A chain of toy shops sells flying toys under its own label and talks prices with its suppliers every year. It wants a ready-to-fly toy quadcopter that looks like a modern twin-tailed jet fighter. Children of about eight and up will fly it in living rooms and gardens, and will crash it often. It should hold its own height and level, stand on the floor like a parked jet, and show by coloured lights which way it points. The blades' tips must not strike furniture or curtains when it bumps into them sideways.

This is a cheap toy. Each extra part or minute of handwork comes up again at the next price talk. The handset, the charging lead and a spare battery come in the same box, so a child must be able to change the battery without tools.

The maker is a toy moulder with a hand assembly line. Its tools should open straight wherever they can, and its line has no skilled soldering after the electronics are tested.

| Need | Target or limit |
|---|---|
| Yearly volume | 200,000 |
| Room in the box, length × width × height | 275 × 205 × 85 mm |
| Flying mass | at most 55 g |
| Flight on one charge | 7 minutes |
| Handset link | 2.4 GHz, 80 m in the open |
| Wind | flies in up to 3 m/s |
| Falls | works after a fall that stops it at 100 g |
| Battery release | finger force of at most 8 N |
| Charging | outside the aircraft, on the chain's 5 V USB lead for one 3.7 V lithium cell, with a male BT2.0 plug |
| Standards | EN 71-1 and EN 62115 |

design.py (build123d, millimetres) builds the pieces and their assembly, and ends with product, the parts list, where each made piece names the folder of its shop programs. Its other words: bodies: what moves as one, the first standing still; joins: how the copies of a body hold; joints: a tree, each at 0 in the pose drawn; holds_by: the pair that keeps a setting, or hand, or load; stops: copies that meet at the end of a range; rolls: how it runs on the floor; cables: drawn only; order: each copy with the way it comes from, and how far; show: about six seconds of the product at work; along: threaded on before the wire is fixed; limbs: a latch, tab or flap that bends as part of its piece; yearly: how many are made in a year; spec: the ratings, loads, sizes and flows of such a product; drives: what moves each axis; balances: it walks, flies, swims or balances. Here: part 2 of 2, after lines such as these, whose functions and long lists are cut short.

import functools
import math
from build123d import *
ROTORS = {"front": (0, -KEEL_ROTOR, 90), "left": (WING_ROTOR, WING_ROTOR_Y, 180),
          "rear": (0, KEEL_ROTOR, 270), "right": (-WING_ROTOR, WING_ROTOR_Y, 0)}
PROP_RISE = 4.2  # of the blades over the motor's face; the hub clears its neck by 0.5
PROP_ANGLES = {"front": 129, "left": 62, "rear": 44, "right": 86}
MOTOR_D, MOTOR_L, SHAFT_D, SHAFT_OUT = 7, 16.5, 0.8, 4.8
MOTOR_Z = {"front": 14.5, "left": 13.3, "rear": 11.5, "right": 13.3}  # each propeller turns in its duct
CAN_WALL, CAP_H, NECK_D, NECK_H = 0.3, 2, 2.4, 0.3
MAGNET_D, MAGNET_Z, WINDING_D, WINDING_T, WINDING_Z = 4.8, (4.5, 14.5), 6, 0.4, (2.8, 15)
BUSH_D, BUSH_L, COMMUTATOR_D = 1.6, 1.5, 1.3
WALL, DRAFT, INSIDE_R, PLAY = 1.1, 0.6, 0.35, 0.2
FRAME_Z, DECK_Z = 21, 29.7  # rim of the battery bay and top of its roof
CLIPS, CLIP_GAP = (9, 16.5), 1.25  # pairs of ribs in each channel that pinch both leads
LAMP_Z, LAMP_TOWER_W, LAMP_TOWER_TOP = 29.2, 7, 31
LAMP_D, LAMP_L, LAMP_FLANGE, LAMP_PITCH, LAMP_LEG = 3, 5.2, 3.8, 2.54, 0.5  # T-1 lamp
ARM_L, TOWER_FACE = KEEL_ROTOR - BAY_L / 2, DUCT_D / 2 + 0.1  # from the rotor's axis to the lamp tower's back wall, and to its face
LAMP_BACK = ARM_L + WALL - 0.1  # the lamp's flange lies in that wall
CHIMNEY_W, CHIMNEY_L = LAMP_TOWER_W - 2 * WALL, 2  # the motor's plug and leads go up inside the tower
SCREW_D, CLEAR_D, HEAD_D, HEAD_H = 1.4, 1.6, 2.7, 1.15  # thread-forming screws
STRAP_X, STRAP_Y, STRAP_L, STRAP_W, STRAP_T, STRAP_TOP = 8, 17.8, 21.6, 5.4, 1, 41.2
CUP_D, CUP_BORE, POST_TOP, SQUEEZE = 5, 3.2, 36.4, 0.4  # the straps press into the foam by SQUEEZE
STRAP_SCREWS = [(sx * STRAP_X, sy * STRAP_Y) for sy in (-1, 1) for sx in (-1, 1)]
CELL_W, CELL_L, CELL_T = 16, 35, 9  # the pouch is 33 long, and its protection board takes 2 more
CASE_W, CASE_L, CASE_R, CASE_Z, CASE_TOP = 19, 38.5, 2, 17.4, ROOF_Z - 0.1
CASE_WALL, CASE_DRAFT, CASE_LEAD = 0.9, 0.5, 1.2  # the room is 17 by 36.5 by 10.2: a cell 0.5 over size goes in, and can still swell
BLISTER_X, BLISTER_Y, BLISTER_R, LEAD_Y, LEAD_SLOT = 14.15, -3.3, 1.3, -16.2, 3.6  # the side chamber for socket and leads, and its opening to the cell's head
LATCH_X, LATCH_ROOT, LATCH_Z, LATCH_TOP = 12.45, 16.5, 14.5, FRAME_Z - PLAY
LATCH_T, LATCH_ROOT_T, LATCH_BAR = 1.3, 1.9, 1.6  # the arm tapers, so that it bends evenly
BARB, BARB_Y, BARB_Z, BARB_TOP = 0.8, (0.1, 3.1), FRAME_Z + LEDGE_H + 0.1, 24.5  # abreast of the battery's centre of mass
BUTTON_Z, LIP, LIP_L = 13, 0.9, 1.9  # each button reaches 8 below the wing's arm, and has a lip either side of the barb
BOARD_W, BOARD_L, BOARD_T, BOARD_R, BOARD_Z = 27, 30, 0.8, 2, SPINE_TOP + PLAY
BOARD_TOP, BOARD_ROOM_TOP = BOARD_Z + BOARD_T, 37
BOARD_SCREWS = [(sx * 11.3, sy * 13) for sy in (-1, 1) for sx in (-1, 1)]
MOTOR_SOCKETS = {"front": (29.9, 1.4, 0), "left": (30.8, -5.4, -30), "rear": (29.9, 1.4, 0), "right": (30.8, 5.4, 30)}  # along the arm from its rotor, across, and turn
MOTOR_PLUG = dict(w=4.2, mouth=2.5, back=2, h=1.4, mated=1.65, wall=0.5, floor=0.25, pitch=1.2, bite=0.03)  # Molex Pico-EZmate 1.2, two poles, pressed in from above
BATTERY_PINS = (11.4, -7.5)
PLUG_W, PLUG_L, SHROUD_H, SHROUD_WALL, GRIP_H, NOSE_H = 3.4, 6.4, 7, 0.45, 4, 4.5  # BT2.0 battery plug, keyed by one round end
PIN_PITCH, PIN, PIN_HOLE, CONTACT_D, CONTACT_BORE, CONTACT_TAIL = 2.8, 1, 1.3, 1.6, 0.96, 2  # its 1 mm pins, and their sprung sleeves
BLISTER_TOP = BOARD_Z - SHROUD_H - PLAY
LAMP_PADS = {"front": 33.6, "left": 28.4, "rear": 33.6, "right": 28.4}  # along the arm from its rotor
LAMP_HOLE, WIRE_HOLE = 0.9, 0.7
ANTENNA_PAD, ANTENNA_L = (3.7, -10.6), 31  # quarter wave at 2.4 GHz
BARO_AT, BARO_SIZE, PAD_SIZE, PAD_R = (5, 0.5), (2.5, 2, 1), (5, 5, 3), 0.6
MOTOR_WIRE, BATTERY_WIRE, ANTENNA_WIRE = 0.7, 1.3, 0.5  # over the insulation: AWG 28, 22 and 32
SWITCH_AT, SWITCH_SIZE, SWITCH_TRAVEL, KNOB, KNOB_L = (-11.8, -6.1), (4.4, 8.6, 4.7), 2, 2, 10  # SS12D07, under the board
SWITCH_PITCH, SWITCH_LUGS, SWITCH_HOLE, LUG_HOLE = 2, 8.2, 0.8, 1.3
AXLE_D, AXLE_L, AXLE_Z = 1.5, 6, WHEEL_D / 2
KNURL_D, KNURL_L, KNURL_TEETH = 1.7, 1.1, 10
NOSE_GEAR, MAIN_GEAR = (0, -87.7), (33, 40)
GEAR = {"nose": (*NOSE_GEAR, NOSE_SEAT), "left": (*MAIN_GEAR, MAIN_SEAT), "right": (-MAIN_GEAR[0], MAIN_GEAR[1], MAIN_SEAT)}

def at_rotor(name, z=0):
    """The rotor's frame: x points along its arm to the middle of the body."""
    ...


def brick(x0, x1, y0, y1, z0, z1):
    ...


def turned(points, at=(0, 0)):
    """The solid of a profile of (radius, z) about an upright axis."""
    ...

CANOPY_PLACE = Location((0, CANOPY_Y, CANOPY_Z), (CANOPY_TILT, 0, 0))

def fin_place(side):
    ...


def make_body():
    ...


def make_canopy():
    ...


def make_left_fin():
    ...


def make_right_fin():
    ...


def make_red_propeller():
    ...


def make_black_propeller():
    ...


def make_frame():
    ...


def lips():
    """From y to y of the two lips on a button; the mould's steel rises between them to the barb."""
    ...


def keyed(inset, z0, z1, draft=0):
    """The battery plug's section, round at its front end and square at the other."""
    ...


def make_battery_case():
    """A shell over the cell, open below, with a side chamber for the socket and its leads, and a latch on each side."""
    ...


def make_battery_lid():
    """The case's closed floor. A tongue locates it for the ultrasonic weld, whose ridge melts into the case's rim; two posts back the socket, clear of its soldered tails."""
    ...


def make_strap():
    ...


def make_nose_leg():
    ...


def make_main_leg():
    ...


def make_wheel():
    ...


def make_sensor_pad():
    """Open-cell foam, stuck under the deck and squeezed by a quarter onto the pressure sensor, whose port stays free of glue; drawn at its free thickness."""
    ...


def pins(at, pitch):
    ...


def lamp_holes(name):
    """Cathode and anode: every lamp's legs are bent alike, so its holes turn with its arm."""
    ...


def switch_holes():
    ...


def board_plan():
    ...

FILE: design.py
def make_board():
    holes = [(CLEAR_D, BOARD_SCREWS), (WIRE_HOLE, [ANTENNA_PAD]), (PIN_HOLE, pins(BATTERY_PINS, PIN_PITCH)),
             (SWITCH_HOLE, switch_holes()), (LUG_HOLE, pins(SWITCH_AT, SWITCH_LUGS)), *((LAMP_HOLE, lamp_holes(name)) for name in ROTORS)]
    plan = board_plan()
    with BuildPart() as board:
        with BuildSketch():
            add(plan)
            for d, places in holes:
                with Locations(*places):
                    Circle(d / 2, mode=Mode.SUBTRACT)
        extrude(amount=BOARD_T)
    return board.part


# Bought parts

def revolved(points):
    with BuildPart() as part:
        with BuildSketch(Plane.XZ):
            Polygon(*points, align=None)
        revolve(axis=Axis.Z)
    return part.part


def make_motor_can():
    """Drawn steel can; the tube down its middle carries the magnet and both bushes."""
    r, top, tube = MOTOR_D / 2, MOTOR_L, NECK_D / 2
    return revolved([(r - CAN_WALL, 0), (r, 0), (r, top - 0.3), (r - 0.3, top), (tube, top), (tube, top + NECK_H), (BUSH_D / 2, top + NECK_H),
                     (BUSH_D / 2, MAGNET_Z[0]), (tube, MAGNET_Z[0]), (tube, top - 0.5), (r - CAN_WALL, top - 0.5)])


def make_motor_magnet():
    z0, z1 = MAGNET_Z
    return revolved([(NECK_D / 2, z0), (MAGNET_D / 2, z0), (MAGNET_D / 2, z1), (NECK_D / 2, z1)])


def make_motor_bush():
    r = SHAFT_D / 2 + 0.02
    return revolved([(r, 0), (BUSH_D / 2, 0), (BUSH_D / 2, BUSH_L), (r, BUSH_L)])


def make_motor_cap():
    """Plastic end cap with the two brushes either side of the commutator."""
    r = MOTOR_D / 2 - CAN_WALL
    cup = revolved([(0, 0), (r, 0), (r, CAP_H), (r - 0.6, CAP_H), (r - 0.6, 0.8), (0, 0.8)])
    with BuildPart() as cap:
        add(cup)
        for side in (1, -1):
            y = side * (COMMUTATOR_D / 2 + 0.02)
            add(brick(side * 2.6, -side * 0.6, y, y + side * 0.2, 1.2, 1.8))
    return cap.part


def make_motor_rotor():
    """Shaft, commutator and the hollow winding."""
    (z0, z1), r, s = WINDING_Z, WINDING_D / 2, SHAFT_D / 2
    end = MOTOR_L + SHAFT_OUT
    return revolved([(0, 0.85), (COMMUTATOR_D / 2, 0.85), (COMMUTATOR_D / 2, z0), (r, z0), (r, z1), (r - WINDING_T, z1), (r - WINDING_T, z0 + 1.2),
                     (s + 0.3, z0 + 1.2), (s + 0.3, MAGNET_Z[0] - 0.1), (s, MAGNET_Z[0] - 0.1), (s, end - 0.1), (s - 0.1, end), (0, end)])


def lamp(name):
    """A 3 mm LED that looks along -x from its flange, with its legs bent up into the board; the flange's flat marks the cathode."""
    reach, h = LAMP_PADS[name] - LAMP_BACK, LAMP_LEG / 2
    with BuildPart() as led:
        with BuildSketch():
            with BuildLine():
                Polyline((-LAMP_L, 0), (0, 0), (0, LAMP_FLANGE / 2), (-0.9, LAMP_FLANGE / 2), (-0.9, LAMP_D / 2), (LAMP_D / 2 - LAMP_L, LAMP_D / 2))
                CenterArc((LAMP_D / 2 - LAMP_L, 0), LAMP_D / 2, 90, 90)
            make_face()
        revolve(axis=Axis.X)
        add(brick(-1, 0, -LAMP_D, -LAMP_D / 2 - 0.1, -LAMP_D, LAMP_D), mode=Mode.SUBTRACT)
        for y in (-LAMP_PITCH / 2, LAMP_PITCH / 2):
            add(brick(-0.5, reach + h, y - h, y + h, -h, h))
            add(brick(reach - h, reach + h, y - h, y + h, 0, BOARD_TOP + 0.8 - LAMP_Z))
    return led.part


def make_green_lamp():
    return lamp("front")


def make_red_lamp():
    return lamp("rear")


def make_blue_lamp():
    return lamp("left")


def plug_body(top):
    """A motor plug's housing: its nose is off centre for a key, and two slots take the socket's blades."""
    w, mouth, back, wall, floor, pitch = (MOTOR_PLUG[size] for size in ("w", "mouth", "back", "wall", "floor", "pitch"))
    with BuildPart() as part:
        add([brick(wall - mouth, back - 2 * wall, wall - w / 2, w / 2 - wall, floor, top), brick(0, back - wall, -pitch / 2, w / 2 - wall, floor, top),
             brick(-mouth, 0, -pitch, pitch, floor, top)])
        add([brick(-0.6, 0.6, y - 0.1, y + 0.1, floor, 1.1) for _, y in pins((0, 0), pitch)], mode=Mode.SUBTRACT)
    return part.part


def make_motor_socket():
    """A low header on top of the board, open upward; the leads leave toward -x."""
    w, mouth, back, h = (MOTOR_PLUG[size] for size in ("w", "mouth", "back", "h"))
    room = plug_body(h)
    with BuildPart() as part:
        add(brick(-mouth, back, -w / 2, w / 2, 0, h))
        add(room, mode=Mode.SUBTRACT)
    return part.part


def make_motor_plug():
    """Two ribs on its flanks bite into the socket's walls and lock it by friction."""
    housing, reach = plug_body(MOTOR_PLUG["mated"]), MOTOR_PLUG["w"] / 2 - MOTOR_PLUG["wall"] + MOTOR_PLUG["bite"]
    with BuildPart() as plug:
        add([housing, brick(-1.7, -0.9, -reach, reach, 0.5, MOTOR_PLUG["h"])])
    return plug.part


def make_battery_header():
    """The shroud round the pins, which hangs under the board."""
    mouth = -SHROUD_H
    with BuildPart() as header:
        add(keyed(0, mouth, 0))
        add([keyed(SHROUD_WALL, mouth, mouth + NOSE_H), keyed(SHROUD_WALL - 0.2, mouth, mouth + 0.4, 40)], mode=Mode.SUBTRACT)
        with Locations(*pins((0, 0), PIN_PITCH)):
            Hole(PIN / 2)
    return header.part


def make_battery_pin():
    r, tip, tail = PIN / 2, 0.6 - SHROUD_H, BOARD_T + 0.8
    return revolved([(0, tip), (r - 0.25, tip), (r, tip + 0.4), (r, tail), (0, tail)])


def make_battery_socket():
    """The battery's half of the plug: a grip, and a keyed nose with a lead-in and a funnel over each sleeve."""
    top, inset = GRIP_H + NOSE_H, SHROUD_WALL + 0.05
    with BuildPart() as socket:
        add([keyed(0, 0, GRIP_H), keyed(inset, GRIP_H, top - 0.6), keyed(inset, top - 0.6, top, 30)])
        add([turned([(0, 0), (CONTACT_D / 2, 0), (CONTACT_D / 2, top - 0.5), (PIN / 2 + 0.05, top - 0.5), (PIN / 2 + 0.25, top), (0, top)], at)
             for at in pins((0, 0), PIN_PITCH)], mode=Mode.SUBTRACT)
    return socket.part


def make_battery_contact():
    """A sleeve that is slit into two springy halves, which the pin spreads; its tail takes the lead."""
    r, bore, top = CONTACT_D / 2, CONTACT_BORE / 2, GRIP_H + NOSE_H - 0.5
    sleeve = revolved([(0, -CONTACT_TAIL), (r, -CONTACT_TAIL), (r, GRIP_H / 2), (r - 0.1, GRIP_H / 2), (r - 0.1, top), (bore, top), (bore, top - 1),
                       (PIN / 2 + 0.02, top - 1.3), (PIN / 2 + 0.02, GRIP_H / 2 + 0.5), (0, GRIP_H / 2 + 0.5)])
    with BuildPart() as contact:
        add(sleeve)
        add(brick(-r, r, -0.15, 0.15, GRIP_H / 2 + 0.5, top), mode=Mode.SUBTRACT)
    return contact.part


def make_battery():
    with BuildPart() as cell:
        Box(CELL_W, CELL_L, CELL_T, align=(Align.CENTER, Align.CENTER, Align.MIN))
        fillet(cell.edges(), 1.2)
    return cell.part


def make_pressure_sensor():
    with BuildPart() as chip:
        Box(*BARO_SIZE, align=(Align.CENTER, Align.CENTER, Align.MIN))
    return chip.part


def make_switch():
    """Its three pins and two lugs are soldered into the board above it."""
    w, l, h = SWITCH_SIZE
    run = (KNOB + SWITCH_TRAVEL) / 2
    with BuildPart() as case:
        Box(w, l, h, align=(Align.CENTER, Align.CENTER, Align.MIN))
        add(brick(-1.6, 1.6, -run - 1.5, run + 1.5, 0.4, 3), mode=Mode.SUBTRACT)
        add(brick(-KNOB / 2 - 0.05, KNOB / 2 + 0.05, -run, run, 0, 0.4), mode=Mode.SUBTRACT)
        with Locations(*[(0, k * SWITCH_PITCH, h) for k in (-1, 0, 1)]):
            Box(0.3, 0.5, BOARD_T + 1, align=(Align.CENTER, Align.CENTER, Align.MIN))
        with Locations(*[(x, y, h) for x, y in pins((0, 0), SWITCH_LUGS)]):
            Box(1, 0.4, BOARD_T + 1, align=(Align.CENTER, Align.CENTER, Align.MIN))
    return case.part


def make_switch_slider():
    with BuildPart() as slider:
        add(brick(-1.55, 1.55, -KNOB / 2 - 1.4, KNOB / 2 + 1.4, 0.42, 2.98))
        add(brick(-KNOB / 2, KNOB / 2, -KNOB / 2, KNOB / 2, -KNOB_L, 0.42))
    return slider.part


def screw(length):
    r = SCREW_D / 2
    shape = revolved([(0, -length), (0.15, -length), (r, 1.1 - length), (r, 0), (HEAD_D / 2, 0), (HEAD_D / 2, HEAD_H - 0.3), (HEAD_D / 2 - 0.4, HEAD_H), (0, HEAD_H)])
    with BuildPart() as part:
        add(shape)
        with Locations((0, 0, HEAD_H)):
            Box(1.5, 0.35, 1.1, mode=Mode.SUBTRACT)
            Box(0.35, 1.5, 1.1, mode=Mode.SUBTRACT)
    return part.part


def make_long_screw():
    return screw(5)


def make_short_screw():
    return screw(4)


def make_axle():
    with BuildPart() as pin:
        Cylinder(AXLE_D / 2, AXLE_L, align=(Align.CENTER, Align.CENTER, Align.MIN))
        chamfer(pin.edges().filter_by(GeomType.CIRCLE).sort_by(Axis.Z)[0], 0.2)
        # Straight knurl at the end that goes in last
        with BuildSketch(Plane.XY.offset(AXLE_L)):
            with PolarLocations(KNURL_D / 2 - 0.15, KNURL_TEETH):
                RegularPolygon(0.15, 4)
        extrude(amount=-KNURL_L)
    return pin.part


def lead(colour, d, points):
    """A wire through points, each with its direction."""
    return {"d": d, "finish": colour + " plastic", "through": [["airframe", list(p), list(way)] for p, way in points]}


def motor_leads(name, plus, minus):
    """Two leads: out of the brush cap, up the pod's inner window, through the channel's clips, up the tower beside the lamp and over the board's edge to their plug."""
    (along, aside, turn), cap, bend, leads = MOTOR_SOCKETS[name], MOTOR_Z[name], 2.2, []
    side, up, z = math.copysign(1, aside), MOTOR_D / 2 + 0.7, FRAME_Z + 1.6
    heading, beside = Vector(1, 0, 0).rotate(Axis.Z, turn), side * (LAMP_D / 2 + 0.4)
    for k in (-1, 1):
        y, chimney, lean = k * side * MOTOR_WIRE / 2, ARM_L - CHIMNEY_L / 2 + k * 0.4, 0 if turn and k > 0 else -k * 0.2
        end = Location((along, aside, BOARD_TOP), (0, 0, turn)) * Pos(-MOTOR_PLUG["mouth"], -k * side * MOTOR_PLUG["pitch"] / 2, 0.95)
        own = [((up - 2 * bend + 0.06, y, cap), (0.23, 0, -0.97)), ((up - bend, y, cap + 0.5 - bend), (1, 0, 0)), ((up, y, cap + 0.5), (0, 0, 1)),
               ((up, y, z - bend), (0, 0, 1)), ((up + bend, y, z), (1, 0, 0)), ((CLIPS[1] + 1, y, z), (1, 0, 0)),
               ((chimney - 3, y + side, z + 0.4 - k * 0.4), (1, side * 0.25, 0.15)), ((chimney, beside, LAMP_Z - 2.5), (0, 0, 1)),
               ((chimney, beside - k * side * 0.1, LAMP_TOWER_TOP + 0.6 + k * 0.2), (0, side * lean, 1)), (end.position, heading)]
        points = [((at_rotor(name) * Pos(p)).position, Vector(way).rotate(Axis.Z, ROTORS[name][2])) for p, way in own]
        leads.append(lead(plus if k * side < 0 else minus, MOTOR_WIRE, points))
    return leads


def battery_leads():
    """From the socket's tails through the case's side chamber to the protection board at the cell's head."""
    (x, _), (front, rear), tail = BATTERY_PINS, pins(BATTERY_PINS, PIN_PITCH), BLISTER_TOP - GRIP_H - CONTACT_TAIL
    high, low = tail + 1, tail - 0.9

    def to_cell(z):
        return [((x, LEAD_Y + 4.2, z), (0, -1, 0)), ((CELL_W / 2, LEAD_Y, z), (-1, -0.2, 0))]
    return [lead("black", BATTERY_WIRE, [((*front, high), (0, -1, 0)), *to_cell(high)]),
            lead("red", BATTERY_WIRE, [((*rear, tail), (0, -1, -0.55)), ((x, front[1] - 0.5, low), (0, -1, 0)), *to_cell(low)])]


def antenna():
    """Up from its pad, across and aft under the foam deck, clear of the motor leads."""
    (x, y), z, bend, over = ANTENNA_PAD, BOARD_ROOM_TOP - 0.6, 2, 4
    run = ANTENNA_L - (z - BOARD_TOP - bend) - bend * math.pi - over
    far = x - 2 * bend - over
    return lead("white", ANTENNA_WIRE, [((x, y, BOARD_Z), (0, 0, 1)), ((x, y, z - bend), (0, 0, 1)), ((x - bend, y, z), (-1, 0, 0)), ((far + bend, y, z), (-1, 0, 0)),
                                        ((far, y + bend, z), (0, 1, 0)), ((far, y + bend + run, z), (0, 1, 0))])


def at_lamp(name):
    return at_rotor(name, LAMP_Z) * Pos(LAMP_BACK, 0, 0)


def at_socket(name):
    along, aside, turn = MOTOR_SOCKETS[name]
    return at_rotor(name, BOARD_TOP) * Location((along, aside, 0), (0, 0, turn))


def at_axle(name):
    return Location((*GEAR[name][:2], AXLE_Z), (0, 90, 0))


if __name__ == "__main__":
    red, black, main_leg, wheel, axle, strap = make_red_propeller(), make_black_propeller(), make_main_leg(), make_wheel(), make_axle(), make_strap()
    can, magnet, bush, cap, rotor = make_motor_can(), make_motor_magnet(), make_motor_bush(), make_motor_cap(), make_motor_rotor()
    motor_socket, motor_plug, blue_lamp, long_screw, short_screw = make_motor_socket(), make_motor_plug(), make_blue_lamp(), make_long_screw(), make_short_screw()
    pin, contact = make_battery_pin(), make_battery_contact()
    motors = [at_rotor(name, MOTOR_Z[name]) for name in ROTORS]
    hubs = {name: Location((x, y, MOTOR_Z[name] + MOTOR_L + PROP_RISE), (0, 0, PROP_ANGLES[name])) for name, (x, y, _) in ROTORS.items()}
    sockets = [at_socket(name) for name in ROTORS]
    assembly = Compound(children=[
        Location() * make_body(),  # Body-1
        CANOPY_PLACE * make_canopy(),  # Canopy-1
        fin_place(1) * make_left_fin(),  # Left fin-1
        fin_place(-1) * make_right_fin(),  # Right fin-1
        *[Pos(0, y, STRAP_TOP) * strap for y in (-STRAP_Y, STRAP_Y)],  # Deck strap
        Location() * make_frame(),  # Frame-1
        *[hubs[name] * red for name in ("front", "rear")],  # Red propeller
        *[hubs[name] * black for name in ("left", "right")],  # Black propeller
        *[place * can for place in motors],  # Motor can
        *[place * magnet for place in motors],  # Motor magnet
        *[place * Pos(0, 0, z) * bush for place in motors for z in (MAGNET_Z[0], MOTOR_L + NECK_H - BUSH_L)],  # Motor bush
        *[place * cap for place in motors],  # Motor brush cap
        *[place * rotor for place in motors],  # Motor rotor
        Pos(0, 0, BOARD_Z) * make_board(),  # Flight board-1
        Pos(*BARO_AT, BOARD_TOP) * make_pressure_sensor(),  # Pressure sensor-1
        Pos(*BARO_AT, BOARD_TOP + BARO_SIZE[2]) * make_sensor_pad(),  # Sensor pad-1
        at_lamp("front") * make_green_lamp(),  # Green LED-1
        at_lamp("rear") * make_red_lamp(),  # Red LED-1
        *[at_lamp(name) * blue_lamp for name in ("left", "right")],  # Blue LED
        *[place * motor_socket for place in sockets],  # Motor socket
        *[place * motor_plug for place in sockets],  # Motor plug
        Pos(*BATTERY_PINS, BOARD_Z) * make_battery_header(),  # Battery header-1
        *[Pos(*at, BOARD_Z) * pin for at in pins(BATTERY_PINS, PIN_PITCH)],  # Battery pin
        Location() * make_battery_case(),  # Battery case-1
        Pos(0, 0, CASE_TOP - CASE_WALL - CELL_T) * make_battery(),  # Battery-1
        Pos(*BATTERY_PINS, BLISTER_TOP - GRIP_H) * make_battery_socket(),  # Battery socket-1
        *[Pos(*at, BLISTER_TOP - GRIP_H) * contact for at in pins(BATTERY_PINS, PIN_PITCH)],  # Battery contact
        Location() * make_battery_lid(),  # Battery lid-1
        Pos(*SWITCH_AT, BOARD_Z - SWITCH_SIZE[2]) * make_switch(),  # Switch-1
        Pos(*SWITCH_AT, BOARD_Z - SWITCH_SIZE[2]) * Pos(0, -SWITCH_TRAVEL / 2, 0) * make_switch_slider(),  # Switch slider-1
        Pos(*NOSE_GEAR, AXLE_Z) * make_nose_leg(),  # Nose leg-1
        *[Pos(*GEAR[name][:2], AXLE_Z) * main_leg for name in ("left", "right")],  # Main leg
        *[at_axle(name) * Rot(0, 0, 30) * wheel for name in GEAR],  # Wheel
        *[at_axle(name) * Pos(0, 0, -AXLE_L / 2) * axle for name in GEAR],  # Axle
        *[Pos(*at, POST_TOP + WALL) * long_screw for at in STRAP_SCREWS],  # Long screw
        *[Pos(*at, BOARD_TOP) * short_screw for at in BOARD_SCREWS],  # Short screw
    ])


def copies(name, numbers):
    return [f"{name}-{n}" for n in numbers]


def step(names, way, travel):
    return {"put": names if isinstance(names, list) else [names], "from": way, "travel": travel}


UP, DOWN, FOUR = [0, 0, 1], [0, 0, -1], range(1, 5)
PROPELLERS = {"front": "Red propeller-1", "left": "Black propeller-1", "rear": "Red propeller-2", "right": "Black propeller-2"}
LEGS = {"nose": "Nose leg-1", "left": "Main leg-1", "right": "Main leg-2"}
PINS, CONTACTS = copies("Battery pin", (1, 2)), copies("Battery contact", (1, 2))
LAMPS = ["Green LED-1", "Red LED-1", "Blue LED-1", "Blue LED-2"]
MOTOR = "coreless brushed DC motor 716, 7 x 16, 3.7 V 8 W, 19000 rpm per volt, 0.5 ohm"
HEADER, SOCKET = (f"battery plug BT2.0 {half}, keyed, 2 poles, 9 A, 15 A in bursts" for half in ("male", "female"))
SWITCH = "slide switch SS12D07 SPDT, 10 mm knob, 0.5 A"
MOTOR_RPM, MOTOR_RATED, MOTOR_STALL = 41000, 0.001, 0.0034  # under its propeller at full power, 2.1 A and 0.22 N of thrust; N m, stall at 6.9 A on a full cell
LATCH_TURN = 4.8  # degrees by which a pinch of 5.4 N bends each latch to its stop; its barb is free from 4.1 N
FOAM, PLASTIC = "#1b1b1d foam", "#121214 plastic"


def motor_parts(n):
    return [f"Motor can-{n}", f"Motor magnet-{n}", f"Motor bush-{2 * n - 1}", f"Motor bush-{2 * n}", f"Motor brush cap-{n}", f"Motor rotor-{n}"]


product = {
    "name": "Foam jet-styled toy quadcopter",
    "yearly": 200000,
    "pieces": {
        # Body and fins are steam-chest moulded EPP of about 50 g/l
        "Body": {"folder": "body", "material": "foam", "finish": FOAM},
        "Left fin": {"folder": "left_fin", "material": "foam", "finish": FOAM},
        "Right fin": {"folder": "right_fin", "material": "foam", "finish": FOAM},
        "Canopy": {"folder": "canopy", "material": "PETG", "finish": "#d9dbdf paint"},
        "Deck strap": {"folder": "deck_strap", "material": "ABS", "finish": "#26262a plastic"},
        "Frame": {"folder": "frame", "material": "ABS", "finish": PLASTIC},
        "Battery case": {"folder": "battery_case", "material": "ABS", "finish": PLASTIC},
        "Battery lid": {"folder": "battery_lid", "material": "ABS", "finish": PLASTIC},
        "Red propeller": {"folder": "red_propeller", "material": "PP", "finish": "#f0303a plastic"},
        "Black propeller": {"folder": "black_propeller", "material": "PP", "finish": "#242427 plastic"},
        "Nose leg": {"folder": "nose_leg", "material": "ABS", "finish": PLASTIC},
        "Main leg": {"folder": "main_leg", "material": "ABS", "finish": PLASTIC},
        "Wheel": {"folder": "wheel", "material": "PP", "finish": PLASTIC},
        "Sensor pad": {"folder": "sensor_pad", "material": "foam", "finish": "dark grey foam"},
        "Flight board": {"folder": "flight_board", "material": "FR4"},
        # A bought part of several materials is listed with its chief one
        "Motor can": {"bought": MOTOR, "material": "steel DC01", "finish": "nickel", "grams": 1.05},
        "Motor magnet": {"bought": MOTOR, "material": "neodymium magnet", "finish": "zinc steel", "grams": 1.05},
        "Motor bush": {"bought": MOTOR, "material": "sintered bronze", "finish": "bronze", "grams": 0.015},
        "Motor brush cap": {"bought": MOTOR, "material": "PA6", "finish": "white plastic", "grams": 0.1},
        "Motor rotor": {"bought": MOTOR, "material": "copper", "finish": "copper", "grams": 0.75},
        "Motor socket": {"bought": "header Molex Pico-EZmate 78171-0002, 2 poles, 3 A", "material": "PA6", "finish": "black plastic", "grams": 0.03},
        "Motor plug": {"bought": "plug Molex Pico-EZmate 78172-0002, 2 poles, 3 A", "material": "PA6", "finish": "white plastic", "grams": 0.03},
        "Battery header": {"bought": HEADER, "material": "PA6", "finish": "white plastic", "grams": 0.1},
        "Battery pin": {"bought": HEADER, "material": "brass C260", "finish": "brass", "grams": 0.05},
        "Battery socket": {"bought": SOCKET, "material": "PA6", "finish": "white plastic", "grams": 0.11},
        "Battery contact": {"bought": SOCKET, "material": "brass C260", "finish": "brass", "grams": 0.12},
        "Battery": {"bought": "lithium polymer battery 901633, 3.7 V 400 mAh 25C, with protection board and thermistor", "material": "aluminium laminate", "finish": "aluminium", "grams": 10.4},
        "Pressure sensor": {"bought": "barometric pressure sensor BMP280", "material": "steel DC01", "finish": "nickel", "grams": 0.02},
        "Green LED": {"bought": "LED lamp 3 mm green 20 mA, formed legs", "material": "epoxy", "finish": "#19b84f plastic", "grams": 0.1},
        "Red LED": {"bought": "LED lamp 3 mm red 20 mA, formed legs", "material": "epoxy", "finish": "#e8262a plastic", "grams": 0.1},
        "Blue LED": {"bought": "LED lamp 3 mm blue 20 mA, formed legs", "material": "epoxy", "finish": "#2277e6 plastic", "grams": 0.1},
        "Switch": {"bought": SWITCH, "material": "steel DC01", "finish": "nickel", "grams": 0.35},
        "Switch slider": {"bought": SWITCH, "material": "acetal (POM)", "finish": "black plastic", "grams": 0.1},
        "Axle": {"bought": "steel toy axle 1.5 x 6, knurled at one end", "material": "steel C45", "finish": "blackened steel", "grams": 0.08},
        "Long screw": {"bought": "TAPPING 1.4x5", "finish": "blackened steel"},
        "Short screw": {"bought": "TAPPING 1.4x4", "finish": "zinc steel"},
    },
    "bodies": {
        "airframe": ["Body-1", "Frame-1"],
        **{f"{name} rotor": [f"Motor rotor-{n}", PROPELLERS[name]] for n, name in enumerate(ROTORS, 1)},
        **{f"{name} wheel": [f"Wheel-{n}"] for n, name in enumerate(GEAR, 1)},
        "slider": ["Switch slider-1"],
    },
    "joins": [
        *[[piece, "Body-1", "glue"] for piece in ("Canopy-1", "Left fin-1", "Right fin-1", *LEGS.values())],  # contact cement for EPP
        *[[PROPELLERS[name], f"Motor rotor-{n}", "press"] for n, name in enumerate(ROTORS, 1)],
        *[[f"Motor can-{n}", "Frame-1", "snap"] for n in FOUR],
        *[[f"Axle-{n}", LEGS[name], "press"] for n, name in enumerate(GEAR, 1)],
        *[[part, "Flight board-1", "solder"] for part in (*LAMPS, *copies("Motor socket", FOUR), *PINS, "Pressure sensor-1", "Switch-1")],
        *[[f"Motor plug-{n}", f"Motor socket-{n}", "press"] for n in FOUR],  # friction-lock plugs that pull out again
        *[[piece, "Battery case-1", "glue"] for piece in ("Battery-1", "Battery socket-1")],  # the cell on adhesive tape
        ["Battery lid-1", "Battery case-1", "weld"],  # ultrasonic
        ["Battery case-1", "Frame-1", "snap"],  # a pinch on both latches frees it, and it is drawn out downward for charging
        *[[contact, pin, "press"] for contact, pin in zip(CONTACTS, PINS)],  # spring contacts that slide on and off the pins
        ["Sensor pad-1", "Body-1", "glue"],
    ],
    "joints": [
        *[{"name": f"{name} rotor", "type": "hinge", "on": "airframe", "moves": f"{name} rotor", "at": [x, y, MOTOR_Z[name] + MOTOR_L], "axis": UP} for name, (x, y, _) in ROTORS.items()],
        *[{"name": f"{name} wheel", "type": "hinge", "on": "airframe", "moves": f"{name} wheel", "at": [x, y, AXLE_Z], "axis": [1, 0, 0]} for name, (x, y, _) in GEAR.items()],
        {"name": "power", "type": "slide", "on": "airframe", "moves": "slider", "at": [*SWITCH_AT, BOARD_Z - SWITCH_SIZE[2]], "axis": [0, 1, 0], "range": [0, SWITCH_TRAVEL], "holds_by": ["Switch-1", "Switch slider-1"]},
    ],
    "limbs": [{"name": f"{name} latch", "of": "Battery case-1", "at": [side * (LATCH_X - LATCH_ROOT_T / 2), LATCH_ROOT, CASE_Z], "axis": [0, 0, -side], "range": [0, LATCH_TURN],
               "box": [[low, lips()[0][0] - 0.3, BUTTON_Z - 0.3], [high, LATCH_ROOT - 0.8, BARB_TOP + 0.3]]}
              for name, side in (("left", 1), ("right", -1)) for low, high in [sorted((side * (LATCH_X - LATCH_ROOT_T - 0.2), side * (LATCH_X + LIP + 0.3)))]],
    "stops": [{"joint": "power", "at": end, "between": ["Switch slider-1", "Switch-1"]} for end in (0, SWITCH_TRAVEL)],
    "drives": [{"joint": f"{name} rotor", "by": [f"Motor can-{n}", f"Motor rotor-{n}"], "rated": MOTOR_RATED, "peak": MOTOR_STALL, "speed": MOTOR_RPM * 6, "brake": False}
               for n, name in enumerate(ROTORS, 1)],
    "balances": True,  # it flies
    "rolls": {"along": [0, -1, 0], "wheels": [[f"{name} wheel", f"Wheel-{n}"] for n, name in enumerate(GEAR, 1)]},

    # CELL: 3.7 V from the protected cell (10 A at 25C) by two AWG 22 leads and the keyed plug J1 (9 A, 15 A in bursts); 3.1 to 3.8 A in the hover, 8.5 A at full power.
    # VSW: CELL through the slide switch SW1 (0.5 A), 0.1 A; it feeds the regulator and the four LEDs, which Q5 blinks.
    # +3V0: regulator U5, 50 mA, for the controller U1, the radio U2 with its wire antenna, the inertial sensor U3 and the pressure sensor U4.
    # VBAT: CELL through the main transistor Q6 (35 A), 8.4 A, for the motors alone. It is on only while U1 drives Q7, so the switch and the handset's stop
    # both cut a motor whose own transistor has failed.
    # Front, left, rear and right motor: 2.1 A each at full power, pulsed by Q1 to Q4 (8 A, 20 milliohm at 2.5 V on the gate) with flywheel diodes D1 to D4,
    # by two AWG 28 leads and the keyed plugs J2 to J5 (3 A). Red and white leads are plus. U1 ramps the pulses, so that a start takes no more than full power.
    # Blocked propeller: U1 reads the cell's current at the shunt R15, and cuts the motors within 20 ms when it is 1 A more than the pulses account for.
    # The stall's 6.9 A then warm the winding by 2 K, and leads and plug by 1 K. The cell's protection board cuts a short circuit.
    # Charging: out of the aircraft, by the same keyed plug, on a stock USB lead with its own 0.4 A charge chip, an accessory like the handset.
    # The thermistor belongs to the protection board, which stops charge and discharge when the cell is hot.
    # There are no brakes, encoders or stop button.
    "cables": [
        *motor_leads("front", "red", "blue"), *motor_leads("rear", "red", "blue"),
        *motor_leads("left", "white", "black"), *motor_leads("right", "white", "black"),
        *battery_leads(), antenna(),
    ],
    "order": [
        {"put": ["Frame-1"]},
        *[step(motor_parts(n), DOWN, 30) for n in FOUR],  # each plug is passed up its tower, and the leads are pressed into the clips
        {"group": "board", "steps": [
            {"put": ["Flight board-1"]},
            step(["Pressure sensor-1", *copies("Motor socket", FOUR)], UP, 10),
            step(["Battery header-1", *PINS], DOWN, 15),
            step(["Switch-1", "Switch slider-1"], DOWN, 15),
            step(LAMPS, DOWN, 15)]},
        step("@board", UP, 25),
        step(copies("Short screw", FOUR), UP, 15),
        step(copies("Motor plug", FOUR), UP, 10),
        {"group": "body", "steps": [{"put": ["Body-1"]}, step("Sensor pad-1", DOWN, 20)]},
        step("@body", UP, 30),
        step(copies("Deck strap", (1, 2)), UP, 15),
        step(copies("Long screw", FOUR), UP, 15),
        *[entry for n, name in enumerate(GEAR, 1) for entry in (
            {"group": f"{name} gear", "steps": [{"put": [LEGS[name]]}, step(f"Wheel-{n}", DOWN, 15), step(f"Axle-{n}", [1, 0, 0], 10)]},
            step(f"@{name} gear", DOWN, 25))],
        step(["Left fin-1", "Right fin-1"], UP, 30),
        step("Canopy-1", UP, 20),
        step(list(PROPELLERS.values()), UP, 20),  # with each motor backed from below
        {"group": "battery", "steps": [{"put": ["Battery case-1"]}, step(["Battery-1", "Battery socket-1", *CONTACTS], DOWN, 20), step("Battery lid-1", DOWN, 10)]},
        step("@battery", DOWN, 25),
    ],
    "show": [
        {"move": {"power": SWITCH_TRAVEL}, "seconds": 0.4},
        {"light": True, "seconds": 0.6},
        {"move": {"front rotor": -720, "rear rotor": -720, "left rotor": 720, "right rotor": 720}, "seconds": 1.5},
        {"move": {"front rotor": -3240, "rear rotor": -3960, "left rotor": 3600, "right rotor": 3600, "roll": 90}, "seconds": 3.5, "steady": True},
    ],
    "spec": {"size": [245, 182, 73], "grams": 48, "volts": 3.7, "watts": 11.5, "run_hours": 0.117,
             "loads": [*[{"on": propeller, "newtons": 0.22, "way": UP} for propeller in PROPELLERS.values()],  # full thrust
                       *[{"on": f"Motor can-{n}", "newtons": 4, "way": DOWN} for n in FOUR],  # motors and battery in a fall that stops at 100 g
                       {"on": "Battery-1", "newtons": 14, "way": DOWN}, {"on": "Body-1", "newtons": 16, "way": DOWN, "at": [0, 0, 41]}]},
}
